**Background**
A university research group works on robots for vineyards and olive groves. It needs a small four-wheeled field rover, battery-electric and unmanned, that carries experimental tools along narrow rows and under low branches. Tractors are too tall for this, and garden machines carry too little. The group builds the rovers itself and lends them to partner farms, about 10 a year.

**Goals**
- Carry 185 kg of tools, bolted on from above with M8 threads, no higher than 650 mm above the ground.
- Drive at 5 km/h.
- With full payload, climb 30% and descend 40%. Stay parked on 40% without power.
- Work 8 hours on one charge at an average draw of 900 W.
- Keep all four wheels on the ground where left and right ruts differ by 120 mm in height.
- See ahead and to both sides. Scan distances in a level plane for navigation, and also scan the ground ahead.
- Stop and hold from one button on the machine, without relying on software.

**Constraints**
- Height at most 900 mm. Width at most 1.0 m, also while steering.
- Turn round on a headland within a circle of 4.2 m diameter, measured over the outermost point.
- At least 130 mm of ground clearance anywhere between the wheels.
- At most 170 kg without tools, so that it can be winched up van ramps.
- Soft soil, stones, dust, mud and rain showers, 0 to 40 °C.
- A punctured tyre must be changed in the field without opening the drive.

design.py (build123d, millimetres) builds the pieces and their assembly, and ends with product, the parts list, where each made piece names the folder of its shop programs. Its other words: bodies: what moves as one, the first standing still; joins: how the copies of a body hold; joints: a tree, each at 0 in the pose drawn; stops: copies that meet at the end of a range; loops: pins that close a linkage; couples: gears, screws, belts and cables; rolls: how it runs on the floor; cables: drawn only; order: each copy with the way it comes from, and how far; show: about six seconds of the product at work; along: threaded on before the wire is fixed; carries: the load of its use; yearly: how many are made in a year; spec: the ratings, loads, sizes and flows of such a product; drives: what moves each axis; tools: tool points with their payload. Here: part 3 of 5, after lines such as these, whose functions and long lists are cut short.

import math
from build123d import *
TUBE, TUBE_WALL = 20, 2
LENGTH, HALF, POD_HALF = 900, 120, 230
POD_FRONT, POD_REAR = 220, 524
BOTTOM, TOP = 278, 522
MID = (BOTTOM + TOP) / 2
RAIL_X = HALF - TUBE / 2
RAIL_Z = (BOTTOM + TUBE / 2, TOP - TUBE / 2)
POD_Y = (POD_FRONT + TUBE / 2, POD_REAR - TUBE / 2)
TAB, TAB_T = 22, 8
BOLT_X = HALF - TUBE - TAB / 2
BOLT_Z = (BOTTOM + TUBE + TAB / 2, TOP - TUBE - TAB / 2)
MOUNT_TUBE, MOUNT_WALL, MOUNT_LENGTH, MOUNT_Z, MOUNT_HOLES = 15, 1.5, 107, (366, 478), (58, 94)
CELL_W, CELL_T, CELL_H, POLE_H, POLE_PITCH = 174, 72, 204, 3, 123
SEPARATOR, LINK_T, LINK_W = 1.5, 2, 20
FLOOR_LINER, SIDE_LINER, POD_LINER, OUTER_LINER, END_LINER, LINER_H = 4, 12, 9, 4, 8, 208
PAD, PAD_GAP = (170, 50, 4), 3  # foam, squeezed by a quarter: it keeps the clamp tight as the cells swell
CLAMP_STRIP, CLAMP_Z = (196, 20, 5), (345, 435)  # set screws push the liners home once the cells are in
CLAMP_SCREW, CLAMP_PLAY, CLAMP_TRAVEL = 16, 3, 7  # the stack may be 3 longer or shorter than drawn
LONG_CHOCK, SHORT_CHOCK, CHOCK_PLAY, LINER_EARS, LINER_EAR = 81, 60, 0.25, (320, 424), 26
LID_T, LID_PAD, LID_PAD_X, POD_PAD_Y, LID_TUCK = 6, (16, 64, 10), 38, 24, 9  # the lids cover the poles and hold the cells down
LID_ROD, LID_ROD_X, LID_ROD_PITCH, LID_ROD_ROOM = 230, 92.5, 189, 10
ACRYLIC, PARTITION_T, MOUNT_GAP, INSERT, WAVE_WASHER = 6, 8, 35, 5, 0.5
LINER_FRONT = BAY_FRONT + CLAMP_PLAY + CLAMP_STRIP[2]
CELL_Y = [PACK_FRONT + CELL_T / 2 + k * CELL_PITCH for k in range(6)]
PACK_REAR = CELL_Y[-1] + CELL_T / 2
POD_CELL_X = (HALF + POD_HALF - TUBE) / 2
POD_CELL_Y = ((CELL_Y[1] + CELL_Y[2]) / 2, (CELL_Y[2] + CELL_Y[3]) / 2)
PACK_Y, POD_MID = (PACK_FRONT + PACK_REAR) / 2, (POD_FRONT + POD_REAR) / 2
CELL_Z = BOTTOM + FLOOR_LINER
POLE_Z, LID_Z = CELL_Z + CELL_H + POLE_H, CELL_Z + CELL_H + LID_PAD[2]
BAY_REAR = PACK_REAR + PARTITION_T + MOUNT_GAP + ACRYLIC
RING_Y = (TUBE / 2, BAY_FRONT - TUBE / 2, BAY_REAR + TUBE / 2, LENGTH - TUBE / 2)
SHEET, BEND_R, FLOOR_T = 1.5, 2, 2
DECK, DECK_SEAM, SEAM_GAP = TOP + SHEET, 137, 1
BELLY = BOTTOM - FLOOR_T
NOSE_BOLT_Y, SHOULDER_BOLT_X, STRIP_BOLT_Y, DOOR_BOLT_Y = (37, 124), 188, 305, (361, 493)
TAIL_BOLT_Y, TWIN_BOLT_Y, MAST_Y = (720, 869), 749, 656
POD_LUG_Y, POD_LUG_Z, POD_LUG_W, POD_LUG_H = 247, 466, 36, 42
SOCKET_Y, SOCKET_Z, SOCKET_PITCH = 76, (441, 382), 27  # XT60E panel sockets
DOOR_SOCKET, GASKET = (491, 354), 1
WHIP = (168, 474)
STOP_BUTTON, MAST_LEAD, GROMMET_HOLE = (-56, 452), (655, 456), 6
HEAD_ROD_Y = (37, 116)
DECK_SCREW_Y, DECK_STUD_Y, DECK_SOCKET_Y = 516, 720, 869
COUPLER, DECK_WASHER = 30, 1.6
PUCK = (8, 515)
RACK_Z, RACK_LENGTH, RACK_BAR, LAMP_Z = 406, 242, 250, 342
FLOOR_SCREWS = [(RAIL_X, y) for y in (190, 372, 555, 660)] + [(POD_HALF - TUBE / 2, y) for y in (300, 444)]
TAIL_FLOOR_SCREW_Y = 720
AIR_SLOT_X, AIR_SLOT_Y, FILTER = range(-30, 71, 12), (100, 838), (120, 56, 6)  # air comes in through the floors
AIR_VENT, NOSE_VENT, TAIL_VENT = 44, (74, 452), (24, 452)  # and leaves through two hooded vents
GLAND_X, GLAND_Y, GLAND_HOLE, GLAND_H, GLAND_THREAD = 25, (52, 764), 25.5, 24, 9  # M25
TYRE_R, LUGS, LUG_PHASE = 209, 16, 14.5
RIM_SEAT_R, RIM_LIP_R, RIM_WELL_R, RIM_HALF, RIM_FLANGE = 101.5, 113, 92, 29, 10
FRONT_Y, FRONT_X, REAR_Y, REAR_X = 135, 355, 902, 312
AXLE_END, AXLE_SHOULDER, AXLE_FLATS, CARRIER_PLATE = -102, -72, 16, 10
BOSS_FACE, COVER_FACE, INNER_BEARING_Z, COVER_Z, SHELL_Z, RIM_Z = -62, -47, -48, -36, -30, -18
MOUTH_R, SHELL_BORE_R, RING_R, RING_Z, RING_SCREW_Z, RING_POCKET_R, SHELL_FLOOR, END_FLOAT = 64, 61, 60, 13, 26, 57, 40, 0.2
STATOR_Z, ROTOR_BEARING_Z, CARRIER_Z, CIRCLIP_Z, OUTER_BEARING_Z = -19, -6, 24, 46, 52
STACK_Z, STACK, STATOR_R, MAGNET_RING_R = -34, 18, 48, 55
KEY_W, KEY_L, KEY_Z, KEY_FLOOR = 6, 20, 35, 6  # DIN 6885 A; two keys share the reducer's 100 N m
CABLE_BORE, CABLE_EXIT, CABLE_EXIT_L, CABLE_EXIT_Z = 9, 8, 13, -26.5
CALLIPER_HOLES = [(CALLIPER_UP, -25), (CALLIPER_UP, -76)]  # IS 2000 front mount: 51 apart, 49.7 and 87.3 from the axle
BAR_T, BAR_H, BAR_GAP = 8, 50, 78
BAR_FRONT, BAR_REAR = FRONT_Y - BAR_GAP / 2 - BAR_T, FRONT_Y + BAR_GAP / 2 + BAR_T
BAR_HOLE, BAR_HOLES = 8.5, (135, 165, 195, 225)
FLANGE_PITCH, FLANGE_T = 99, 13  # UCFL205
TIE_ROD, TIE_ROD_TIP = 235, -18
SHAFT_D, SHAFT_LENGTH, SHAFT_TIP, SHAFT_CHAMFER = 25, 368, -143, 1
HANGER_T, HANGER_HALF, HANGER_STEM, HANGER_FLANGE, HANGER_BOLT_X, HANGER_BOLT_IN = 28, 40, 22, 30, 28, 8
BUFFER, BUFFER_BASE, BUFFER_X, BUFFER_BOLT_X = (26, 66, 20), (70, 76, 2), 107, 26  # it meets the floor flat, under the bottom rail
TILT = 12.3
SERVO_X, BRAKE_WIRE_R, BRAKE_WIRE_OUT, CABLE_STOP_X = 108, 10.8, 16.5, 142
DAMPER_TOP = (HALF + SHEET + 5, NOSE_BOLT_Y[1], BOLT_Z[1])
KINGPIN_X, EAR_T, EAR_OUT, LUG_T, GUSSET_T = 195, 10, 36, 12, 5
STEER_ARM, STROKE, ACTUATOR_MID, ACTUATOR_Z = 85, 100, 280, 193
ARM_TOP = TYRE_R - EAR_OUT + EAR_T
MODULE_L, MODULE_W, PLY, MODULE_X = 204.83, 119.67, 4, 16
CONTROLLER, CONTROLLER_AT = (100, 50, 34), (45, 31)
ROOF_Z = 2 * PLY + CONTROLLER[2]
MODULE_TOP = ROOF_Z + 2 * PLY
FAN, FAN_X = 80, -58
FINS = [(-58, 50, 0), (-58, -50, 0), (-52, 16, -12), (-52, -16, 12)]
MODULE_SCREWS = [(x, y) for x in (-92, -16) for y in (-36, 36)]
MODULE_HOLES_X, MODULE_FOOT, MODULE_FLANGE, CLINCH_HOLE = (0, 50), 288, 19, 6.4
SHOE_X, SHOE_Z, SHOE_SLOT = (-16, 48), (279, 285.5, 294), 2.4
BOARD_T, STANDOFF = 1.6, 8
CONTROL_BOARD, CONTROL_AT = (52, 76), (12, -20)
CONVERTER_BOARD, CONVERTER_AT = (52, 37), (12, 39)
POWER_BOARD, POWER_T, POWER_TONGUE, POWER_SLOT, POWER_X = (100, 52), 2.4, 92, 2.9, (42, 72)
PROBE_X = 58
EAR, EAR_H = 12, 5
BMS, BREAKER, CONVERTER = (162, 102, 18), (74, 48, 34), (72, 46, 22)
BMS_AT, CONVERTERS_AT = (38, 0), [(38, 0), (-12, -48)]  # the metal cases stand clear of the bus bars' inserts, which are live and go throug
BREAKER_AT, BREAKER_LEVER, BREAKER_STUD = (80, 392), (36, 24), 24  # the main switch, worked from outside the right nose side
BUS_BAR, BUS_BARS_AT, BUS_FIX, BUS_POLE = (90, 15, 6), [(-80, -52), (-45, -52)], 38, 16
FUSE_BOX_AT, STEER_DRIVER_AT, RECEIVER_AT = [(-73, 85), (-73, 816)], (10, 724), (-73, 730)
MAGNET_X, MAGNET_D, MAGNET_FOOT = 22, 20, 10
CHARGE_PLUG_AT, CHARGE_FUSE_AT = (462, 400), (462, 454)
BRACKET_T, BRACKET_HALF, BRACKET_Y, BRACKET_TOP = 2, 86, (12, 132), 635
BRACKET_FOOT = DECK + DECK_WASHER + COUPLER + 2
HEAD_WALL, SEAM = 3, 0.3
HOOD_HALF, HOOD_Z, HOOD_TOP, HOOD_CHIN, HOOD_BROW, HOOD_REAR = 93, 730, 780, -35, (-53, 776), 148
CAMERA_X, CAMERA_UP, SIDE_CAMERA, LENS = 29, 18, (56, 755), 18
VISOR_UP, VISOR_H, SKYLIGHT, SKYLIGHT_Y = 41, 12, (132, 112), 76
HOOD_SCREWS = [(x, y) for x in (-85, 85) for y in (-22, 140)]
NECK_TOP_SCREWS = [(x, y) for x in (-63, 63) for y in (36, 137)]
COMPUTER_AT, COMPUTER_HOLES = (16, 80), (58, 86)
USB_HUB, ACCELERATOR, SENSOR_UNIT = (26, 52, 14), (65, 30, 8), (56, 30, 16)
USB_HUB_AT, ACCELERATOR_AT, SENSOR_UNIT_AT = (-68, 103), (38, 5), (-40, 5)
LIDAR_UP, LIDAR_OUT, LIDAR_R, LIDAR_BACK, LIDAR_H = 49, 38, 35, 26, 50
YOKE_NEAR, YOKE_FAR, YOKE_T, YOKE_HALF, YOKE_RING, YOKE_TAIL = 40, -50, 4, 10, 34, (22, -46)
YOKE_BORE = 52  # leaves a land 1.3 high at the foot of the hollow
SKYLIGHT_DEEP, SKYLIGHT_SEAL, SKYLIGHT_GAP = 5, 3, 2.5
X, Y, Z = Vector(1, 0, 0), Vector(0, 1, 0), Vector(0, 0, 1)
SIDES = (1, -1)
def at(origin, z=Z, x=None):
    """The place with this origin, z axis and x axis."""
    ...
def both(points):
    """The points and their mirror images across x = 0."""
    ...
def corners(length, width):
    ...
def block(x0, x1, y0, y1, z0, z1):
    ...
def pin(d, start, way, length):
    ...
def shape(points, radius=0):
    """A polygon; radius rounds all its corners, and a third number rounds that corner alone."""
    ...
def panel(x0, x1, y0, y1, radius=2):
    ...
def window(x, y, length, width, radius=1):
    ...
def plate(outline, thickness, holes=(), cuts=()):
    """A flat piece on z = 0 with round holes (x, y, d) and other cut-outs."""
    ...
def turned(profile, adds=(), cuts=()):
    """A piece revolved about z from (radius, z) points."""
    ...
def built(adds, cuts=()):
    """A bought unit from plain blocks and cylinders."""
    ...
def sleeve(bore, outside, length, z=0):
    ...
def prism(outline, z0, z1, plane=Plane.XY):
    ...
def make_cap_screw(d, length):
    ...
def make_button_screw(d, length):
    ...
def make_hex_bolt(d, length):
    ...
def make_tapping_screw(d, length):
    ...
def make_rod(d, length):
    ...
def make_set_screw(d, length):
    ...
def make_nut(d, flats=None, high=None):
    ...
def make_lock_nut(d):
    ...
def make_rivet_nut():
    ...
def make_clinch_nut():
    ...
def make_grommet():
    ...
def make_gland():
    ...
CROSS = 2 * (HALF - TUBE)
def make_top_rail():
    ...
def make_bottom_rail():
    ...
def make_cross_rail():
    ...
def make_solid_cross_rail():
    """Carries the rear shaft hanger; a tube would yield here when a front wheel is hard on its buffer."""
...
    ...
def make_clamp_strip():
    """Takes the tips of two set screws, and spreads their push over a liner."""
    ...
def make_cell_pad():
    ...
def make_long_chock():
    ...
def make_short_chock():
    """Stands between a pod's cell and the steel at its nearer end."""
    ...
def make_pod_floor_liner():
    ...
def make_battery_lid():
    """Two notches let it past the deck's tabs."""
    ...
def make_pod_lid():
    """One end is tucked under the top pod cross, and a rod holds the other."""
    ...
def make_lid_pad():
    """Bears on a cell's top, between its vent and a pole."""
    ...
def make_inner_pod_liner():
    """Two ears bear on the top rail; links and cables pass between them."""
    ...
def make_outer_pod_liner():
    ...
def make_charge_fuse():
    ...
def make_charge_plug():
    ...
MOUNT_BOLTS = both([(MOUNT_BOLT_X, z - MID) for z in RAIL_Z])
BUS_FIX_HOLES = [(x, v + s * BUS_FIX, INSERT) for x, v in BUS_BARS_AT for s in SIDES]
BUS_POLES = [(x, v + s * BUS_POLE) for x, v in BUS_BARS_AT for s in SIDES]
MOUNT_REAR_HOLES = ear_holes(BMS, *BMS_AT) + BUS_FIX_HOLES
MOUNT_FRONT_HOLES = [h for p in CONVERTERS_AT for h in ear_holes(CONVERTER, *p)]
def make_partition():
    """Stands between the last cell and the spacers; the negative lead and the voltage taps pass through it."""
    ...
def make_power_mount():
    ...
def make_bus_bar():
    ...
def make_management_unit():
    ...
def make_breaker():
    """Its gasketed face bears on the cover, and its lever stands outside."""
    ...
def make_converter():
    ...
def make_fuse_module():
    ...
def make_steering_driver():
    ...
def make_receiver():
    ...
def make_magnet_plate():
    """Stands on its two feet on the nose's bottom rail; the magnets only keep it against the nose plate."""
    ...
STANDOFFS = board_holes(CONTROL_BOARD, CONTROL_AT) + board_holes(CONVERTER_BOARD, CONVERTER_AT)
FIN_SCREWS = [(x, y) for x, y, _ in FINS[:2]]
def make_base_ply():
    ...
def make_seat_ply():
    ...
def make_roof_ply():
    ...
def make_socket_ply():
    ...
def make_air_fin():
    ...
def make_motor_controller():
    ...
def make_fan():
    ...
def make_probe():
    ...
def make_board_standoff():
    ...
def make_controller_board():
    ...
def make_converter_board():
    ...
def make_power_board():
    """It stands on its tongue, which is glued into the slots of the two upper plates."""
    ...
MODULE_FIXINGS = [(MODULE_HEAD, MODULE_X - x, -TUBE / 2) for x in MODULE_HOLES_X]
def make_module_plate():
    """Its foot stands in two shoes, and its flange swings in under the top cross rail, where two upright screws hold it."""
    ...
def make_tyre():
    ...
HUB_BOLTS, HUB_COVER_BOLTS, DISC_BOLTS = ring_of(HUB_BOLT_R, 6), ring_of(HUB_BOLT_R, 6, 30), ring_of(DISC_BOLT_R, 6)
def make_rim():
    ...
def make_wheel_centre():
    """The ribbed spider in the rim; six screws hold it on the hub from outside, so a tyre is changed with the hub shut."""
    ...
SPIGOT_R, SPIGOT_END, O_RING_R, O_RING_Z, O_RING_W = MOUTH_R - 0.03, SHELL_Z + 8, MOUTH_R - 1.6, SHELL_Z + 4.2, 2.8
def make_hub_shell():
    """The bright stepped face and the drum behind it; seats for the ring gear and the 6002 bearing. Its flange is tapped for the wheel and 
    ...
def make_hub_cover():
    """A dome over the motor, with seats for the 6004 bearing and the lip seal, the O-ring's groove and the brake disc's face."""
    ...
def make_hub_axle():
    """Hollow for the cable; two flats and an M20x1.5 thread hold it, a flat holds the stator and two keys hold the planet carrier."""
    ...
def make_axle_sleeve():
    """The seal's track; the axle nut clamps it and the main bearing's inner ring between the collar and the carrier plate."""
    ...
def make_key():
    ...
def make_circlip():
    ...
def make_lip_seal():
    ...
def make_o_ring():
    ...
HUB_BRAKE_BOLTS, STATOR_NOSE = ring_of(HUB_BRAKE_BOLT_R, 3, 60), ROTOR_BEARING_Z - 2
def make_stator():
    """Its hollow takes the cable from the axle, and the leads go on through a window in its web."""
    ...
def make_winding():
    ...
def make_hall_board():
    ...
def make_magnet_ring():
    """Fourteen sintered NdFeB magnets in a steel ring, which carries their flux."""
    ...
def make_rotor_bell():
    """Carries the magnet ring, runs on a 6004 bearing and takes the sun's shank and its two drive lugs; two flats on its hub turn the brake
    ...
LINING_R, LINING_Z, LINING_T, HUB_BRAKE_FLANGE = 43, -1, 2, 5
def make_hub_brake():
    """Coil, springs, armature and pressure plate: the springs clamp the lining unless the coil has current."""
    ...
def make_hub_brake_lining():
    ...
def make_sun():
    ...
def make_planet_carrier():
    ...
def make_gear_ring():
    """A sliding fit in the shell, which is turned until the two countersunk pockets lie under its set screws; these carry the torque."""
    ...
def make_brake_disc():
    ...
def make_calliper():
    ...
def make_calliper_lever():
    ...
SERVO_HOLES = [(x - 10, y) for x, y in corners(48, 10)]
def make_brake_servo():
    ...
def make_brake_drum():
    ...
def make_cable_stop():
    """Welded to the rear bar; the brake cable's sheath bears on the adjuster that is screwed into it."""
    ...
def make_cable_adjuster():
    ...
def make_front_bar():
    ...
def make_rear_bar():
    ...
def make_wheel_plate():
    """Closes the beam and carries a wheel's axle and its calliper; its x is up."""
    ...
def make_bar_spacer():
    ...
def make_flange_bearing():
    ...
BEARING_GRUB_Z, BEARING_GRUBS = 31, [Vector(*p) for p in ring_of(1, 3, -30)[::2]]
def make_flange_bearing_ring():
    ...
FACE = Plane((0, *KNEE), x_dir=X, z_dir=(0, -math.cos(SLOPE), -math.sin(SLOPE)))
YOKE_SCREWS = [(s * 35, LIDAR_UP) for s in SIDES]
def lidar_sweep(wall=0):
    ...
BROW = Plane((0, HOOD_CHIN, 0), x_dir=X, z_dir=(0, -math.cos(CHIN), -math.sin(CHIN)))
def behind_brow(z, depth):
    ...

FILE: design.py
def make_visor():
    return plate(window(0, 0, 2 * HOOD_HALF, VISOR_H - 0.3, 0), 1.5)


def make_skylight():
    return plate(window(0, 0, SKYLIGHT[0] - 2 * SKYLIGHT_GAP, SKYLIGHT[1] - 2 * SKYLIGHT_GAP, 2), 2)


def make_skylight_seal():
    """The dark frame that lines the roof's recess; the pane's edge squeezes it by a sixth."""
    return plate(window(0, 0, *SKYLIGHT, 2), SKYLIGHT_DEEP, cuts=[window(0, 0, SKYLIGHT[0] - 2 * SKYLIGHT_SEAL, SKYLIGHT[1] - 2 * SKYLIGHT_SEAL, 2)])


COMPUTER_SCREWS = [(COMPUTER_AT[0] + x, COMPUTER_AT[1] + y) for x, y in corners(*COMPUTER_HOLES)]
HELD_UNITS = [(USB_HUB, USB_HUB_AT), (ACCELERATOR, ACCELERATOR_AT), (SENSOR_UNIT, SENSOR_UNIT_AT)]
COMPUTER_Z = HEAD_WALL + 4


def make_hood_floor():
    """Carries the computer on four bosses and the small units in holders."""
    half = HOOD_HALF - HEAD_WALL - SEAM
    with BuildPart() as p:
        add(prism(panel(-half, half, behind_brow(0, HEAD_WALL)[0] + SEAM, HOOD_REAR - HEAD_WALL - SEAM, 1), 0, HEAD_WALL))
        add([pin(7, (*s, HEAD_WALL), Z, COMPUTER_Z - HEAD_WALL) for s in COMPUTER_SCREWS])
        add([block(s * (half - 1.5) - 1.5, s * (half - 1.5) + 1.5, -14, 132, HEAD_WALL, HEAD_WALL + 7) for s in SIDES] + [block(-54, 54, y, y + 2.5, HEAD_WALL, HEAD_WALL + 7) for y in (-20, 141.5)])
        for size, centre in HELD_UNITS:
            add(prism(window(*centre, size[0] + 4.4, size[1] + 4.4, 2) - window(*centre, size[0] + 0.4, size[1] + 0.4), HEAD_WALL, HEAD_WALL + 4))
        holes = [pin(3.2, (*s, 0), Z, HEAD_WALL) for s in HOOD_SCREWS + NECK_TOP_SCREWS] + [pin(1.8, (*s, 0), Z, COMPUTER_Z) for s in COMPUTER_SCREWS]
        add(holes + [prism(panel(-48, -28, 52, 124, 5), 0, HEAD_WALL)], mode=Mode.SUBTRACT)
    return p.part


def make_computer():
    fins = [block(-18 + 5 * k, -16 + 5 * k, -28, 30, 8, 27) for k in range(8)]
    return built([block(-40, 40, -50, 50, 0, BOARD_T), block(-22, 23, -34, 36, BOARD_T, 9), block(-40, -25, -34, 34, BOARD_T, 16), *fins], [pin(2.7, (*p, 0), Z, BOARD_T) for p in corners(*COMPUTER_HOLES)])


def make_small_unit(size):
    return built([prism(window(0, 0, *size[:2], 2), 0, size[2])])


def make_camera():
    """z = 0 bears on the inside of the hood."""
    return built([block(-12, 12, -11, 11, -6, 0), pin(LENS, (0, 0, 0), Z, 1.5)], [pin(LENS - 6, (0, 0, 1), Z, 1)])


# The lidar's parts: origin on the tilt axis, z out of the neck
LIDAR_SCREWS = [(s * 24, 0) for s in SIDES]
TILT_SERVO_HOLES = [5.5 - 14, 5.5 + 14]
CRADLE_BACK = LIDAR_BACK + 3


def make_lidar():
    top = LIDAR_H - LIDAR_BACK
    profile = [(0, -LIDAR_BACK), (LIDAR_R - 1, -LIDAR_BACK), (LIDAR_R, 1 - LIDAR_BACK), (LIDAR_R, top - 11), (LIDAR_R - 3, top - 8), (0, top - 8)]
    optics = prism(window(0, -2, 56, 48, 4), top - 12, top + 4)
    motor = prism(window(0, -LIDAR_R + 2, 30, 17, 3), top - 12, top + 6)
    eyes = [pin(9, (s * 12, LIDAR_R, top - 22), -Y, 5) for s in SIDES]
    return turned(profile, [optics, motor], [pin(3, (*p, -LIDAR_BACK), Z, 7) for p in LIDAR_SCREWS] + eyes)


def make_lidar_cradle():
    near, far, inner = YOKE_NEAR - 0.5, YOKE_FAR + 9, LIDAR_R + 0.5
    arm = shape([(-9, -CRADLE_BACK), (9, -CRADLE_BACK), (6, 6, 5), (-6, 6, 5)])
    with BuildPart() as p:
        add(block(far, near, -9, 9, -CRADLE_BACK, -LIDAR_BACK))
        add([prism(arm, inner, near, Plane.YZ), prism(arm, far, -inner, Plane.YZ)])
        add([pin(3.4, (*s, -CRADLE_BACK), Z, 3) for s in LIDAR_SCREWS] + [pin(4.25, (inner, 0, 0), X, 5), pin(4.9, (far, 0, 0), X, 4.5), block(far, far + 4.5, -1.6, 1.6, -6.1, 0)], mode=Mode.SUBTRACT)
    return p.part


def make_lidar_yoke():
    with BuildPart() as p:
        add(block(YOKE_FAR - 4, YOKE_NEAR + 4, -YOKE_HALF, YOKE_HALF, -LIDAR_OUT, YOKE_T - LIDAR_OUT))
        add([pin(2 * YOKE_RING, (0, 0, -LIDAR_OUT), Z, YOKE_T), prism(shape([(9, -28), (16, -26), (YOKE_TAIL[0] + 2, YOKE_TAIL[1] + 1), (YOKE_TAIL[0] - 2, YOKE_TAIL[1])]), -LIDAR_OUT, YOKE_T - LIDAR_OUT)])
        add(lidar_sweep() & block(-YOKE_RING, YOKE_RING, -YOKE_RING, YOKE_RING, -LIDAR_OUT, YOKE_T - LIDAR_OUT), mode=Mode.SUBTRACT)
        add(pin(YOKE_BORE, (0, 0, -LIDAR_OUT), Z, YOKE_T), mode=Mode.SUBTRACT)
        add(prism(shape([(-YOKE_HALF, -LIDAR_OUT), (YOKE_HALF, -LIDAR_OUT), (5.5, 6, 5), (-5.5, 6, 5)]), YOKE_NEAR, YOKE_NEAR + 4, Plane.YZ))
        add(prism(shape([(-13, -LIDAR_OUT), (24, -LIDAR_OUT), (24, 10, 3), (-13, 10, 3)]), YOKE_FAR - 4, YOKE_FAR, Plane.YZ))
        cuts = [pin(3.2, (x, 0, -LIDAR_OUT), Z, YOKE_T) for x, _ in YOKE_SCREWS] + [pin(4.1, (YOKE_NEAR, 0, 0), X, 4), block(YOKE_FAR - 4, YOKE_FAR, -6.2, 17.2, -6.3, 6.3)]
        add(cuts + [pin(1.8, (YOKE_FAR - 4, y, 0), X, 4) for y in TILT_SERVO_HOLES], mode=Mode.SUBTRACT)
    return p.part


def make_tilt_servo():
    """Its z is its output; z = 0 is the face of its flange."""
    return built([block(-6, 6, -5.9, 16.9, -19, 5), block(-6, 6, -10.7, 21.7, -2, 0), pin(11.4, (0, 0, 5), Z, 7)], [pin(4.9, (0, 0, 12), -Z, 5)] + [pin(2.4, (0, y, 0), -Z, 2) for y in TILT_SERVO_HOLES])


def make_tilt_spline():
    return built([pin(4.8, (0, 0, 7.1), Z, 9.9), block(0, 6, -1.5, 1.5, 13, 17)])


# ---------------------------------------------------------------- places

FRAME_RAILS = {z: [at((s * RAIL_X, 0, z), Z, Y) for s in SIDES] for z in RAIL_Z}
CROSS_RAILS = {z: [at((-CROSS / 2, y, z), Z, X) for y in RING_Y] for z in RAIL_Z}
CROSS_RAIL_NAMES = (["Cross rail-1", "Solid cross rail-1", "Cross rail-2", "Cross rail-3"], [f"Top cross rail-{k}" for k in range(1, 5)])  # from the nose to the tail
POST_AT = both([(RAIL_X, y) for y in RING_Y] + [(POD_HALF - TUBE / 2, y) for y in POD_Y])
POSTS = [at((x, y, BOTTOM + TUBE), X * math.copysign(1, x), Z) for x, y in POST_AT]
POD_RAILS = [at((s * (POD_HALF - TUBE / 2), POD_FRONT, z), Z, Y) for z in RAIL_Z for s in SIDES]
POD_CROSSES = [at((s * HALF, y, z), Y * (1 if y < MID else -1) * -1, X * s) for z in RAIL_Z for y in POD_Y for s in SIDES]
SIDE_MOUNTS = [at((s * HALF, RING_Y[2], z), Z, X * s) for z in MOUNT_Z for s in SIDES]


def side_bolts(cover, s, x, ys, levels=(0, 1)):
    rail = "Pod rail" if x > HALF else None
    return [(cover, Vector(s * x, y, BOLT_Z[k]), X * s, f"{rail}-{2 * k + (s < 0) + 1}" if rail else f"{('Bottom rail', 'Top rail')[k]}-{(s < 0) + 1}") for y in ys for k in levels]


def shoulder_bolts(cover, s, end):
    return [(cover, Vector(s * SHOULDER_BOLT_X, (POD_FRONT, POD_REAR)[end], BOLT_Z[k]), Y * (2 * end - 1), f"Pod cross-{4 * k + 2 * end + (s < 0) + 1}") for k in (0, 1)]


def end_bolts(cover, end):
    return [(cover, Vector(s * BOLT_X, end * LENGTH, BOLT_Z[k]), Y * (2 * end - 1), CROSS_RAIL_NAMES[k][3 * end]) for s in SIDES for k in (0, 1)]


def deck_bolts(cover, ys):
    return [(cover, Vector(s * BOLT_X, y, TOP), Z, f"Top rail-{(s < 0) + 1}") for y in ys for s in SIDES]


HAND = {1: "Left", -1: "Right"}
# Every tab: what it holds, the middle of its outer face, the way that face looks, and the rail it is welded to
COVER_BOLTS = end_bolts("Nose plate-1", 0) + deck_bolts("Main deck-1", [DECK_SCREW_Y]) + [
    bolt for s in SIDES for bolt in
    side_bolts(f"{HAND[s]} nose side-1", s, HALF, NOSE_BOLT_Y[:1]) + side_bolts(f"{HAND[s]} nose side-1", s, HALF, NOSE_BOLT_Y[1:], [0]) + shoulder_bolts(f"{HAND[s]} nose side-1", s, 0)
    + side_bolts(f"Side strip-{(s < 0) + 1}", s, POD_HALF, [STRIP_BOLT_Y]) + side_bolts(f"{HAND[s]} door-1", s, POD_HALF, DOOR_BOLT_Y) + shoulder_bolts(f"{HAND[s]} tail side-1", s, 1)
    + side_bolts(f"{HAND[s]} tail side-1", s, HALF, TAIL_BOLT_Y) + side_bolts(f"{HAND[s]} tail side-1", s, HALF, [TWIN_BOLT_Y], [1])]
DAMPER_BOLTS = [side_bolts("", s, HALF, NOSE_BOLT_Y[1:], [1])[0] for s in SIDES]
RACK_BOLTS, MAST_BOLTS = end_bolts("", 1), side_bolts("", -1, HALF, [MAST_Y], [1])
HEAD_RODS, DECK_STUDS, SOCKET_BOLTS = deck_bolts("", HEAD_ROD_Y), deck_bolts("", [DECK_STUD_Y]), deck_bolts("", [DECK_SOCKET_Y])
TABS = COVER_BOLTS + DAMPER_BOLTS + RACK_BOLTS + MAST_BOLTS + HEAD_RODS + DECK_STUDS + SOCKET_BOLTS
RAIL_STUDS, HANGER_BOLTS = both([(RAIL_X, y) for y in POD_Y]), both([(HANGER_BOLT_X, y) for y in RING_Y[:2]])
# Every crush sleeve: its lower end, and the tube it is welded into
SLEEVES = list(zip([(*p, BOTTOM) for p in HANGER_BOLTS[:2] + SADDLE_BOLTS] + both([(BOLT_X, DECK_SOCKET_Y, DECK)]),
                   ["Cross rail-1", "Cross rail-1", "Bottom rail-1", "Bottom rail-2", "Cross rail-3", "Cross rail-3", "Deck socket-1", "Deck socket-2"]))


def tab_place(point, normal):
    return at(point - normal * TAB_T, normal, X * math.copysign(1, point.X) if normal == Z else Z * math.copysign(1, point.Z - MID))


def on_tabs(bolts, lift):
    return [at(point + normal * lift, normal) for _, point, normal, _ in bolts]


def on_side(x, thickness=0, s=1, y=0, z=MID):
    """For a flat piece drawn in y and height, whose inner face lies x from the middle."""
    return at((x if s > 0 else -x - thickness, y, z), X, Y)


def turned_about(centre, *places):
    """The left side's places, and the same turned half round for the right side."""
    return [Pos(centre) * Rot(0, 0, 90 - 90 * s) * Pos(-Vector(centre)) * place for s in SIDES for place in places]


def pod_pair(*places):
    return turned_about((0, POD_MID, 0), *places)

CELLS = [at((0, y, CELL_Z)) for y in CELL_Y] + [at((s * POD_CELL_X, y, CELL_Z), Z, Y) for s, y in zip(SIDES, POD_CELL_Y)]
POLE_X = POLE_PITCH / 2
SHORT_LINKS = [((s * POLE_X, CELL_Y[k]), (s * POLE_X, CELL_Y[k + 1])) for s, k in ((-1, 0), (1, 3), (-1, 4))]
LONG_LINKS = [((s * POLE_X, CELL_Y[first + k]), (s * POD_CELL_X, y + (2 * k - 1) * POLE_X)) for s, first, y in zip(SIDES, (1, 2), POD_CELL_Y) for k in (0, 1)]
PACK_ENDS = [(POLE_X, CELL_Y[0]), (POLE_X, CELL_Y[-1])]
POLES = [p for ends in SHORT_LINKS + LONG_LINKS for p in ends] + PACK_ENDS


def link_place(a, b):
    return at(((a[0] + b[0]) / 2, (a[1] + b[1]) / 2, POLE_Z), Z, (b[0] - a[0], b[1] - a[1], 0))


LINER_Z, POD_LINER_X = BOTTOM + LINER_H / 2, POD_CELL_X + CELL_T / 2 + PAD_GAP
# The pack's clamp: the tip of each set screw, the way it comes from, the way to the tube that carries its tab, and that tube
CLAMPS = ([(Vector(s * BOLT_X, LINER_FRONT - CLAMP_STRIP[2], z), -Y, X * s, f"Post-{3 + (s < 0)}") for z in CLAMP_Z for s in SIDES]
          + [(Vector(s * (POD_LINER_X + OUTER_LINER + CLAMP_STRIP[2]), y, BOLT_Z[k]), X * s, Z * (2 * k - 1), f"Pod rail-{2 * k + (s < 0) + 1}") for s, y in zip(SIDES, POD_CELL_Y) for k in (0, 1)])
CLAMP_TABS = [at(tip + way * CLAMP_TRAVEL, way, edge) for tip, way, edge, _ in CLAMPS]
CLAMP_STRIPS = [at((0, LINER_FRONT, z), -Y, X) for z in CLAMP_Z] + pod_pair(at((POD_LINER_X + OUTER_LINER, POD_CELL_Y[0], MID), X, Z))
LID_PADS = ([Pos(s * LID_PAD_X, y, CELL_Z + CELL_H) for y in CELL_Y for s in SIDES]
            + pod_pair(*[at((POD_CELL_X, POD_CELL_Y[0] + s * POD_PAD_Y, CELL_Z + CELL_H), Z, Y) for s in SIDES]))
ALL_RODS = LID_RODS + POD_RODS
MOUNT_FRONT = BAY_REAR - ACRYLIC


def on_mount(x, v, out, turn=Z):
    """On the power mount: out is the distance from its rear face; if negative, it counts forward from its front face, which is -1."""
    return at((x, BAY_REAR + out if out >= 0 else MOUNT_FRONT + out + 1, MID + v), Y if out >= 0 else -Y, turn)


SERVO_SUPPLY = at((0, ACRYLIC, BOTTOM + TUBE + MAGNET_FOOT + CONVERTER[1] / 2), Y, -X)
BREAKER_PLACE = at((-HALF, *BREAKER_AT), X, Y)
BREAKER_EARS = [BREAKER_PLACE * Pos(x, y, 0) for x, y, _ in ear_holes(BREAKER, 0, 0, True)]
FLOOR_UNITS = NOSE_FLOOR_UNITS + TAIL_FLOOR_UNITS
INSERTS = ([on_mount(x, v, 0) for x, v, _ in MOUNT_REAR_HOLES] + [on_mount(x, v, -1) for x, v, _ in MOUNT_FRONT_HOLES]
           + [SERVO_SUPPLY * Pos(x, y, 0) for x, y, _ in ear_holes(CONVERTER, 0, 0, True)])
UNIT_EARS = [BUS_BAR[2] if hole in BUS_FIX_HOLES else EAR_H for hole in MOUNT_REAR_HOLES] + [EAR_H] * (len(INSERTS) - len(MOUNT_REAR_HOLES))
TERMINALS = [Pos(*p, POLE_Z + LINK_T) for p in POLES] + [on_mount(x, v, BUS_BAR[2] + LINK_T) for x, v in BUS_POLES]
FLOOR_FIXINGS, GLANDS = both(FLOOR_SCREWS + [(RAIL_X, TAIL_FLOOR_SCREW_Y)]), both([(GLAND_X, y) for y in GLAND_Y])
PADS = [at((0, LINER_FRONT + POD_LINER, z), Y, X) for z in CLAMP_Z] + pod_pair(at((POD_LINER_X, POD_CELL_Y[0], CELL_Z + CELL_H / 2), -X, Z))
PACK_LUGS = [at((*end, POLE_Z), Z, Y * -s) for s, end in zip(SIDES, PACK_ENDS)]
BUS_LUGS = [on_mount(x, v, BUS_BAR[2], X) for x, v in BUS_POLES]
CHARGE_PLUG, CHARGE_FUSE = [at((HALF + POD_LINER, *place), X, Y) for place in (CHARGE_PLUG_AT, CHARGE_FUSE_AT)]
MODULES = [at((MODULE_X, y - TUBE / 2 - FLOOR_T, MID), -Y, Z) for y in RING_Y[1::2]]
SHOES = [at((x, y - TUBE / 2, 0), -X, -Y) for y in RING_Y[1::2] for x in SHOE_X]


def in_modules(*places):
    return [module * place for module in MODULES for place in places]


POWER_BOARDS = [at((x, 0, MODULE_TOP), X, Y) for x in POWER_X]
BOARD_Z = MODULE_TOP + STANDOFF

# Wheels: front left, front right, rear left, rear right
HUB_AT = [Vector(s * x, y, TYRE_R) for x, y in ((FRONT_X, FRONT_Y), (REAR_X, REAR_Y)) for s in SIDES]
HUBS = [at(p, X * math.copysign(1, p.X), Z) for p in HUB_AT]
TYRES = [at(p, X if p.Y < MID else -X, Z) for p in HUB_AT]


def in_hubs(*places, count=4):
    return [hub * place for hub in HUBS[:count] for place in places or [Pos()]]


def inboard(points, z):
    return [at((*p, z), -Z, X) for p in points]


def rear_pair(*places):
    return turned_about((0, REAR_Y, 0), *places)


HANGERS = [at((0, RING_Y[0] - HANGER_BOLT_IN, TYRE_R), Y, -X), at((0, RING_Y[1] + HANGER_BOLT_IN, TYRE_R), -Y, X)]
FLANGES = [at((0, BAR_FRONT, TYRE_R), -Y, X), at((0, BAR_REAR, TYRE_R), Y, -X)]
TIES = [(s * FLANGE_PITCH / 2, 0) for s in SIDES]
SERVOS = [at((s * SERVO_X, BAR_REAR - BAR_T, TYRE_R), -Y, X * s) for s in SIDES]
DAMPERS = turned_about((0, DAMPER_TOP[1], 0), Pos(DAMPER_TOP))
PIN_X = [s * BAR_HOLES[-1] for s in SIDES]
KINGPINS = [Vector(s * KINGPIN_X, REAR_Y, TYRE_R) for s in SIDES]
ROD_EYES = [Vector(s * KINGPIN_X, REAR_Y - s * STEER_ARM, ACTUATOR_Z) for s in SIDES]
ANCHORS = [eye - X * s * ACTUATOR_MID for s, eye in zip(SIDES, ROD_EYES)]
KING = KINGPINS[0]
CLEVISES = [Pos(p.X, p.Y, ARM_TOP) for p in (ANCHORS[0], ROD_EYES[0])]
BRAKE_WIRE = (BAR_REAR - BAR_T - BRAKE_WIRE_OUT, TYRE_R - BRAKE_WIRE_R)
# A buffer's foot: tilted by its angle, its face lies flat under the floor
BUFFERS = turned_about((0, FRONT_Y, 0), Pos(0, FRONT_Y, TYRE_R) * Rot(0, TILT, 0) * Pos(BUFFER_X, 0, BELLY - TYRE_R - BUFFER[2] - BUFFER_BASE[2]))
# Plugs in the cables, next to what they feed: where each begins, and the way it points
MOTOR_PLUG, LEAD_PLUG = (14, 50), (9, 32)
MOTOR_PLUGS = [(Vector(s * 136, FRONT_Y, 196), X * s) for s in SIDES] + [(Vector(s * 58, 782, 234), Vector(s * 0.8, 0.6, 0)) for s in SIDES]
LEAD_PLUGS = [(Vector(s * 68, 156, 234), -Z) for s in SIDES] + [(Vector(-4, 738, 232), X), (Vector(8, 810, 243), Y)]
CABLE_STOPS = [at((s * CABLE_STOP_X, *BRAKE_WIRE), X * s, Y) for s in SIDES]

HEAD, HOOD = Pos(0, 0, BRACKET_TOP), Pos(0, 0, HOOD_Z)
ON_FACE = HEAD * FACE.location
LIDAR = ON_FACE * Pos(0, LIDAR_UP, LIDAR_OUT)
TILT_SERVO = LIDAR * at((YOKE_FAR - 4, 0, 0), X, -Z)
SOCKETS = [at((OUTER + GASKET, SOCKET_Y, SOCKET_Z[0]), X, Y), at((OUTER, SOCKET_Y, SOCKET_Z[1]), X, Y), at((POD_OUTER, *DOOR_SOCKET), X, Z)]
MAST = at((-OUTER, MAST_Y, BOLT_Z[1]), -X, (0, -math.sin(math.radians(MAST_LEAN)), math.cos(math.radians(MAST_LEAN))))
CAMERAS = [HOOD * BROW.location * Pos(s * CAMERA_X, CAMERA_UP, -HEAD_WALL) for s in SIDES] + [at((s * (HOOD_HALF - HEAD_WALL), *SIDE_CAMERA), X * s, Y) for s in SIDES]
# The loose yellow plugs: where each begins, and the way it points
HANGING_PLUGS = [(Vector(150, 193, 470), Vector(0.1, -0.5, -0.86).normalized()), (Vector(188, 150, 396), Vector(0, 0.92, -0.38).normalized()), (Vector(190, 140, 388), Vector(0, 0.9, -0.43).normalized())]
DECK_POSTS = on_tabs(HEAD_RODS + DECK_STUDS, SHEET) + [Pos(x, y, DECK) for x, y in RAIL_STUDS]
RACK_Y = LENGTH + SHEET + TAB_T
RACK_END = RACK_Y + RACK_LENGTH - TUBE / 2

if __name__ == "__main__":
    def each(piece, places):
        return [place * piece for place in places]

    assembly = Compound(children=[
        *each(make_bottom_rail(), FRAME_RAILS[RAIL_Z[0]]),  # Bottom rail
        *each(make_top_rail(), FRAME_RAILS[RAIL_Z[1]]),  # Top rail
        *each(make_cross_rail(), [CROSS_RAILS[RAIL_Z[0]][k] for k in (0, 2, 3)]),  # Cross rail
        Pos(0, RING_Y[1], BOTTOM) * make_solid_cross_rail(),  # Solid cross rail-1
        *each(make_top_cross_rail(), CROSS_RAILS[RAIL_Z[1]]),  # Top cross rail
        *each(make_post(), POSTS),  # Post
        *each(make_pod_rail(), POD_RAILS),  # Pod rail
        *each(make_pod_cross(), POD_CROSSES),  # Pod cross
        *each(make_side_mount(), SIDE_MOUNTS),  # Side mount
        *each(make_crush_sleeve(), [Pos(place) for place, _ in SLEEVES]),  # Crush sleeve
        *each(make_stud_sleeve(), [Pos(*p, TOP - TUBE) for p in RAIL_STUDS]),  # Stud sleeve
        *each(make_tab(), [tab_place(point, normal) for _, point, normal, _ in TABS] + CLAMP_TABS),  # Tab
        *each(make_module_shoe(), SHOES),  # Module shoe
        *each(make_pod_lug(), [on_side(POD_HALF, 3, s, POD_LUG_Y, POD_LUG_Z) for s in SIDES]),  # Pod lug
        Pos(0, 0, BELLY) * make_nose_floor(),  # Nose floor-1
        Pos(0, 0, BELLY) * make_battery_floor(),  # Battery floor-1
        Pos(0, 0, BELLY) * make_tail_floor(),  # Tail floor-1
        *each(make_rivet_nut(), [Pos(*p, BOTTOM) for p in FLOOR_FIXINGS] + [Pos(*p, BELLY) for p in ALL_RODS]),  # Rivet nut
        *each(make_button_screw(5, 12), [at((*p, BELLY), -Z) for p in FLOOR_FIXINGS] + [Pos(x, y, TOP - TUBE + TUBE_WALL) for y in RING_Y[1::2] for x in MODULE_HOLES_X]),  # Plate screw
        *each(make_floor_filter(), [Pos(sum(AIR_SLOT_X) / len(AIR_SLOT_X), y, BOTTOM) for y in AIR_SLOT_Y]),  # Floor filter
        *each(make_air_vent(), [at((-HALF, *NOSE_VENT), -X, -Y), at((TAIL_VENT[0], LENGTH, TAIL_VENT[1]), Y, -X)]),  # Air vent
        *each(make_gland(), [Pos(*p, BOTTOM) for p in GLANDS]),  # Gland
        *each(make_nut(25, 30, 5), [at((*p, BELLY), -Z, X) for p in GLANDS]),  # Gland nut
        at((-HALF, *MAST_LEAD), -X) * make_grommet(),  # Grommet-1
        at((0, 0, MID), -Y, X) * make_nose_plate(),  # Nose plate-1
        at((0, LENGTH + SHEET, MID), -Y, X) * make_tail_plate(),  # Tail plate-1
        Pos(0, 0, MID) * make_left_nose_side(),  # Left nose side-1
        Pos(0, 0, MID) * make_right_nose_side(),  # Right nose side-1
        Pos(0, 0, MID) * make_left_tail_side(),  # Left tail side-1
        Pos(0, 0, MID) * make_right_tail_side(),  # Right tail side-1
        *each(make_side_strip(), [on_side(POD_HALF, SHEET, s) for s in SIDES]),  # Side strip
        on_side(POD_HALF) * make_left_door(),  # Left door-1
        on_side(POD_HALF, SHEET, -1) * make_right_door(),  # Right door-1
        *each(make_window_pane(), [on_side(OUTER, 3, s) for s in SIDES]),  # Window pane
        *each(make_window_rail(), [on_side(OUTER + 3, 2, s, 0, z) for s in SIDES for _, z in WINDOW_SCREWS[::2]]),  # Window rail
        *each(make_button_screw(3, 12), [at((s * (OUTER + 5), y, z), X * s) for s in SIDES for y, z in WINDOW_SCREWS]),  # Window screw
        *each(make_lock_nut(3), [at((s * HALF, y, z), -X * s) for s in SIDES for y, z in WINDOW_SCREWS]),  # Window nut
        Pos(0, 0, TOP) * make_nose_deck(),  # Nose deck-1
        Pos(0, 0, TOP) * make_main_deck(),  # Main deck-1
        Pos(0, DECK_SEAM, TOP - SHEET) * make_seam_strip(),  # Seam strip-1
        Pos(0, DECK_SEAM, TOP) * make_seam_seal(),  # Seam seal-1
        *each(make_cap_screw(8, 12), on_tabs(COVER_BOLTS, SHEET)),  # Cover screw
        *each(make_rod(8, 30), on_tabs(DECK_STUDS, 18)),  # Deck stud
        *each(make_hex_bolt(8, 40), [at((x, y, TOP - TUBE), -Z) for x, y in RAIL_STUDS]),  # Rail stud
        *each(make_rod(8, 70), on_tabs(HEAD_RODS, 62)),  # Head rod
        *each(sleeve(8.4, 16, DECK_WASHER), DECK_POSTS),  # Deck washer
        *each(make_nut(8, 13, COUPLER), [place * Pos(0, 0, DECK_WASHER) for place in DECK_POSTS] + on_tabs(HEAD_RODS, BRACKET_FOOT + BRACKET_T + 2 - TOP)),  # Coupling nut
        *each(sleeve(8.4, 24, 2), on_tabs(HEAD_RODS, BRACKET_FOOT - 2 - TOP) + on_tabs(HEAD_RODS, BRACKET_FOOT + BRACKET_T - TOP)),  # Head washer
        *each(make_deck_socket(), [at((s * BOLT_X, DECK_SOCKET_FRONT, DECK + DECK_SOCKET[2] / 2), Z, Y) for s in SIDES]),  # Deck socket
        *each(make_cap_screw(8, 30), on_tabs(SOCKET_BOLTS, SHEET + DECK_SOCKET[2])),  # Socket bolt
        *each(make_rack_strap(), [at((s * BOLT_X, RACK_Y - TAB_T * (s < 0), MID), -Y * s, X * s) for s in SIDES]),  # Rack strap
        *each(make_rack_arm(), [at((s * RAIL_X, RACK_Y, RACK_Z), Z, Y) for s in SIDES]),  # Rack arm
        at((-RACK_BAR / 2, RACK_END, RACK_Z + TUBE / 2 + 12.5), Z, X) * make_rack_bar(),  # Rack bar-1
        *each(make_cap_screw(8, 20), on_tabs(RACK_BOLTS, SHEET + TAB_T) + on_tabs(MAST_BOLTS, SHEET + 4)),  # Strap bolt
        *each(make_button_screw(6, 55), [Pos(s * RAIL_X, RACK_END, RACK_Z + TUBE / 2 + 25) for s in SIDES]),  # Rack screw
        *each(make_lock_nut(6), [at((s * RAIL_X, RACK_END, RACK_Z - TUBE / 2), -Z) for s in SIDES] + [at((WHIP[0], POD_REAR, WHIP[1]), -Y)]),  # Small nut
        *each(make_tail_lamp(), [at((s * RAIL_X, RACK_Y, LAMP_Z), Y, Z) for s in SIDES]),  # Tail lamp
        at((STOP_BUTTON[0], LENGTH + SHEET, STOP_BUTTON[1]), Y) * make_stop_button(),  # Stop button-1
        at((STOP_BUTTON[0], LENGTH, STOP_BUTTON[1]), -Y, Z) * make_nut(22, 25, 4),  # Stop button nut-1
        *each(make_panel_socket(), SOCKETS),  # Panel socket
        *each(make_button_screw(3, 10), [place * Pos(s * SOCKET_PITCH / 2, 0, 3) for place in SOCKETS for s in SIDES]),  # Socket screw
        *each(make_lock_nut(3), [place * at((s * SOCKET_PITCH / 2, 0, -SHEET - under), -Z, Y) for place, under in zip(SOCKETS, (GASKET, 0, 0)) for s in SIDES]),  # Socket nut
        *each(make_socket_cap(), [place * Pos(0, 0, 3) for place in SOCKETS[1:]]),  # Socket cap
        SOCKETS[0] * make_open_cap(),  # Open cap-1
        *each(make_plug(28, 17, 9), [at(start, way, way.cross(X)) for start, way in HANGING_PLUGS[:1]]),  # Head cable plug
        *each(make_plug(22, 10, 5.5), [at(start, way, way.cross(X)) for start, way in HANGING_PLUGS[1:]]),  # Spare plug
        Pos(*PUCK, DECK) * make_antenna_puck(),  # Antenna puck-1
        at((WHIP[0], POD_REAR + SHEET, WHIP[1]), Y, Z) * make_whip_antenna(),  # Whip antenna-1
        MAST * make_mast(),  # Mast-1
        MAST * at((MAST_LENGTH - 18, 0, MAST_D / 2 + 0.5), X) * make_mast_cap(),  # Mast cap-1

        Pos(0, PACK_Y, BOTTOM) * make_floor_liner(),  # Floor liner-1
        *each(make_side_liner(), [on_side(CROSS / 2 - SIDE_LINER, SIDE_LINER, s, PACK_Y + k * LID_ROD_PITCH / 2, LINER_Z) for s in SIDES for k in SIDES]),  # Side liner
        at((0, LINER_FRONT + POD_LINER, LINER_Z), -Y, X) * make_front_liner(),  # Front liner-1
        *each(make_clamp_strip(), CLAMP_STRIPS),  # Clamp strip
        *each(make_set_screw(8, CLAMP_SCREW), [at(tip + way * CLAMP_SCREW, way) for tip, way, *_ in CLAMPS]),  # Clamp screw
        *each(make_cell_pad(), PADS),  # Cell pad
        *each(make_long_chock(), pod_pair(Pos(*POD_RODS[0], CELL_Z))),  # Long chock
        *each(make_short_chock(), pod_pair(at((POD_CELL_X, POD_FRONT + TUBE + END_LINER, CELL_Z + SHORT_CHOCK / 2), -Y, X))),  # Short chock
        *each(make_pod_floor_liner(), pod_pair(Pos(POD_CELL_X, POD_MID, BOTTOM))),  # Pod floor liner
        *each(make_inner_pod_liner(), [on_side(HALF, POD_LINER, s, POD_MID, LINER_Z) for s in SIDES]),  # Inner pod liner
        *each(make_outer_pod_liner(), pod_pair(on_side(POD_LINER_X, y=POD_CELL_Y[0], z=LINER_Z))),  # Outer pod liner
        *each(make_cell(), CELLS),  # Cell
        *each(make_cell_separator(), [at((0, y - CELL_T / 2, CELL_Z + CELL_H / 2), -Y, X) for y in CELL_Y[1:]]),  # Cell separator
        *each(make_short_link(), [link_place(*ends) for ends in SHORT_LINKS]),  # Short link
        *each(make_long_link(), [link_place(*ends) for ends in LONG_LINKS]),  # Long link
        *each(make_cable_lug(), PACK_LUGS),  # Cable lug
        *each(make_bus_lug(), BUS_LUGS),  # Bus lug
        *each(sleeve(6.4, 12, WAVE_WASHER), TERMINALS),  # Terminal washer
        *each(make_button_screw(6, 10), [place * Pos(0, 0, WAVE_WASHER) for place in TERMINALS]),  # Terminal screw
        Pos(0, 0, LID_Z) * make_battery_lid(),  # Battery lid-1
        *each(make_pod_lid(), pod_pair(Pos(*POD_RODS[0], LID_Z))),  # Pod lid
        *each(make_lid_pad(), LID_PADS),  # Lid pad
        *each(make_rod(5, LID_ROD), [Pos(*p, BOTTOM + 2 + LID_ROD) for p in ALL_RODS]),  # Lid rod
        *each(sleeve(5.3, 10, 1), [Pos(*p, LID_Z + LID_T) for p in ALL_RODS]),  # Lid washer
        *each(make_lock_nut(5), [Pos(*p, LID_Z + LID_T + 1) for p in ALL_RODS]),  # Lid nut
        CHARGE_FUSE * make_charge_fuse(),  # Charge fuse-1
        CHARGE_PLUG * make_charge_plug(),  # Charge connector-1
        *each(make_tapping_screw(2.9, 25), [CHARGE_PLUG * Pos(*p, 16) for p in CHARGE_PLUG_HOLES] + [CHARGE_FUSE * Pos(*p, 16) for p in CHARGE_FUSE_HOLES]),  # Connector screw
        at((0, PACK_REAR + PARTITION_T, BOTTOM + BULKHEAD[1] / 2), -Y, X) * make_partition(),  # Partition-1
        at((0, BAY_REAR, MID), -Y, X) * make_power_mount(),  # Power mount-1
        *each(make_nut(4, 7, MOUNT_GAP), [on_mount(x, v, -1) for x, v in MOUNT_BOLTS]),  # Mount spacer
        *each(make_cap_screw(4, 35), [on_mount(x, v, TUBE) for x, v in MOUNT_BOLTS]),  # Mount bolt
        on_mount(*BMS_AT, 0) * make_management_unit(),  # Management unit-1
        BREAKER_PLACE * make_breaker(),  # Breaker-1
        *each(make_bus_bar(), [on_mount(*p, 0) for p in BUS_BARS_AT]),  # Bus bar
        on_mount(*CONVERTERS_AT[0], -1) * make_converter(),  # Logic converter-1
        on_mount(*CONVERTERS_AT[1], -1) * make_converter(),  # Relay converter-1
        SERVO_SUPPLY * make_converter(),  # Servo converter-1
        SERVO_SUPPLY * Pos(0, 0, -ACRYLIC) * make_magnet_plate(),  # Magnet plate-1
        *each(turned([(0, 0), (MAGNET_D / 2, 0), (MAGNET_D / 2, 3), (0, 3)]), [SERVO_SUPPLY * Pos(s * MAGNET_X, 0, -ACRYLIC) for s in SIDES]),  # Magnet
        *each(sleeve(4, INSERT, ACRYLIC, -ACRYLIC), INSERTS),  # Insert
        *each(make_button_screw(4, 10), [place * Pos(0, 0, ear) for place, ear in zip(INSERTS, UNIT_EARS)]),  # Unit screw
        *each(make_fuse_module(), [at((*p, BOTTOM), Z, Y) for p in FUSE_BOX_AT]),  # Fuse module
        Pos(*STEER_DRIVER_AT, BOTTOM) * make_steering_driver(),  # Steering driver-1
        at((*RECEIVER_AT, BOTTOM), Z, Y) * make_receiver(),  # Receiver-1
        *each(make_button_screw(4, 16), [Pos(x, y, BOTTOM + EAR_H) for x, y, _ in FLOOR_UNITS] + [place * at((0, 0, -SHEET), -Z) for place in BREAKER_EARS]),  # Ear screw
        *each(make_lock_nut(4), [at((x, y, BELLY), -Z) for x, y, _ in FLOOR_UNITS] + [place * Pos(0, 0, EAR_H) for place in BREAKER_EARS]),  # Ear nut

        *each(make_module_plate(), in_modules(Pos(0, 0, -FLOOR_T))),  # Module plate
        *each(make_clinch_nut(), in_modules(*[Pos(0, 0, -FLOOR_T) * at(p, -X) for p in MODULE_FIXINGS])),  # Clinch nut
        *each(make_base_ply(), in_modules(Pos(), Pos(0, 0, PLY))),  # Base ply
        *each(make_seat_ply(), in_modules(Pos(0, 0, 2 * PLY))),  # Seat ply
        *each(make_roof_ply(), in_modules(Pos(0, 0, ROOF_Z))),  # Roof ply
        *each(make_socket_ply(), in_modules(Pos(0, 0, ROOF_Z + PLY))),  # Socket ply
        *each(make_air_fin(), in_modules(*[Location((x, y, 3 * PLY), angle) for x, y, angle in FINS])),  # Air fin
        *each(make_motor_controller(), in_modules(*[Pos(CONTROLLER_AT[0], s * CONTROLLER_AT[1], 2 * PLY) for s in SIDES])),  # Motor controller
        *each(make_fan(), in_modules(Pos(FAN_X, 0, ROOF_Z + PLY))),  # Fan
        *each(make_probe(), in_modules(*[Pos(PROBE_X, s * 45, ROOF_Z) for s in SIDES])),  # Temperature probe
        *each(make_tapping_screw(2.9, 16), in_modules(*[Pos(*p, MODULE_TOP) for p in FIN_SCREWS])),  # Fin screw
        *each(make_tapping_screw(2.9, 13), in_modules(*inboard(MODULE_SCREWS, -FLOOR_T))),  # Module screw
        *each(make_board_standoff(), in_modules(*[Pos(*p, MODULE_TOP) for p in STANDOFFS])),  # Board standoff
        *each(make_controller_board(), in_modules(Pos(*CONTROL_AT, BOARD_Z))),  # Controller board
        *each(make_converter_board(), in_modules(Pos(*CONVERTER_AT, BOARD_Z))),  # Converter board

        *each(make_power_board(), in_modules(*POWER_BOARDS)),  # Power board
        *each(make_button_screw(2, 5), in_modules(*[Pos(*p, BOARD_Z + BOARD_T) for p in STANDOFFS])),  # Board screw

        *each(make_tyre(), TYRES),  # Tyre
        *each(make_rim(), HUBS),  # Rim
        *each(make_wheel_centre(), HUBS),  # Wheel centre
        *each(make_hub_shell(), HUBS),  # Hub shell
        *each(make_hub_cover(), HUBS),  # Hub cover
        *each(make_hub_axle(), HUBS),  # Hub axle
        *each(make_axle_sleeve(), HUBS),  # Axle sleeve
        *each(make_cap_screw(6, 20), in_hubs(*[Pos(*p, RIM_Z + RIM_FLANGE) for p in HUB_BOLTS])),  # Hub screw
        *each(make_cap_screw(5, 16), in_hubs(*inboard(HUB_COVER_BOLTS, COVER_Z))),  # Hub cover screw
        *each(make_o_ring(), in_hubs(Pos(0, 0, O_RING_Z))),  # Cover O-ring
        *each(make_lip_seal(), in_hubs(Pos(0, 0, BOSS_FACE))),  # Lip seal
        *each(sleeve(20, 27, 12), in_hubs(Pos(0, 0, INNER_BEARING_Z))),  # Main bearing inner
        *each(sleeve(27.6, 42, 12), in_hubs(Pos(0, 0, INNER_BEARING_Z))),  # Main bearing outer
        *each(sleeve(15, 20.4, 9), in_hubs(Pos(0, 0, OUTER_BEARING_Z))),  # Cap bearing inner
        *each(sleeve(21, 32, 9), in_hubs(Pos(0, 0, OUTER_BEARING_Z))),  # Cap bearing outer
        *each(sleeve(20, 27, 12), in_hubs(Pos(0, 0, ROTOR_BEARING_Z))),  # Rotor bearing inner
        *each(sleeve(27.6, 42, 12), in_hubs(Pos(0, 0, ROTOR_BEARING_Z))),  # Rotor bearing outer
        *each(make_stator(), HUBS),  # Stator
        *each(make_winding(), HUBS),  # Winding
        *each(make_hall_board(), HUBS),  # Hall sensor
        *each(make_hub_brake(), HUBS),  # Hub brake
        *each(make_hub_brake_lining(), in_hubs(Pos(0, 0, LINING_Z))),  # Hub brake lining
        *each(make_button_screw(4, 8), in_hubs(*inboard(HUB_BRAKE_BOLTS, STACK_Z + STACK))),  # Hub brake screw
        *each(make_magnet_ring(), HUBS),  # Magnet ring
        *each(make_rotor_bell(), HUBS),  # Rotor bell
        *each(make_sun(), HUBS),  # Sun gear
        *each(make_planet_carrier(), HUBS),  # Planet carrier
        *each(make_gear_ring(), HUBS),  # Gear ring
        *each(make_set_screw(6, 10), in_hubs(*[at((0, s * (RING_POCKET_R + 10), RING_SCREW_Z), Y * s) for s in SIDES])),  # Ring screw
        *each(make_key(), in_hubs(*[at((s * KEY_FLOOR, 0, KEY_Z), Z, X * s) for s in SIDES])),  # Key
        *each(sleeve(7, CABLE_BORE + 0.4, 10), in_hubs(Pos(0, 0, AXLE_END))),  # Cable bung
        *each(make_circlip(), in_hubs(Pos(0, 0, CIRCLIP_Z + 0.05))),  # Circlip
        *each(make_nut(20), in_hubs(*inboard([(0, 0)], AXLE_SHOULDER - CARRIER_PLATE))),  # Axle nut
        *each(make_brake_disc(), in_hubs(Pos(0, 0, BOSS_FACE - 2), count=2)),  # Brake disc
        *each(make_button_screw(5, 10), in_hubs(*inboard(DISC_BOLTS, BOSS_FACE - 2), count=2)),  # Disc screw
        *each(make_calliper(), HUBS[:2]),  # Calliper
        *each(make_calliper_lever(), HUBS[:2]),  # Calliper lever
        *each(make_cap_screw(6, 16), in_hubs(*inboard(CALLIPER_HOLES, AXLE_SHOULDER - CARRIER_PLATE), count=2)),  # Calliper screw
        *each(make_brake_servo(), SERVOS),  # Brake servo
        *each(make_brake_drum(), SERVOS),  # Brake drum
        *each(make_button_screw(3, 8), [place * Pos(*p, 2.5) for place in SERVOS for p in SERVO_HOLES]),  # Servo screw
        *each(make_cable_stop(), CABLE_STOPS),  # Cable stop
        *each(make_cable_adjuster(), CABLE_STOPS),  # Cable adjuster
        *each(make_nut(6, 10, 3), [place * Pos(0, 0, BAR_T) for place in CABLE_STOPS]),  # Adjuster nut

        at((0, BAR_FRONT + BAR_T, TYRE_R), -Y, X) * make_front_bar(),  # Front bar-1
        at((0, BAR_REAR, TYRE_R), -Y, X) * make_rear_bar(),  # Rear bar-1
        *each(make_wheel_plate(), in_hubs(Pos(0, 0, AXLE_SHOULDER - CARRIER_PLATE), count=2)),  # Wheel plate
        *each(make_bar_spacer(), [at((x, BAR_FRONT + BAR_T, TYRE_R), Y) for x, _ in TIES]),  # Bar spacer
        *each(make_flange_bearing(), FLANGES),  # Flange bearing
        *each(make_flange_bearing_ring(), FLANGES),  # Flange bearing ring
        *each(make_set_screw(6, 6), [place * at(way * (SHAFT_D / 2 + 6) + Z * BEARING_GRUB_Z, way) for place in FLANGES for way in BEARING_GRUBS]),  # Bearing set screw
        *each(make_rod(12, TIE_ROD), [at((x, TIE_ROD_TIP, TYRE_R), -Y) for x, _ in TIES]),  # Tie rod
        *each(sleeve(13, 24, 2.5), [place * Pos(*p, FLANGE_T) for place in FLANGES for p in TIES]),  # Tie washer
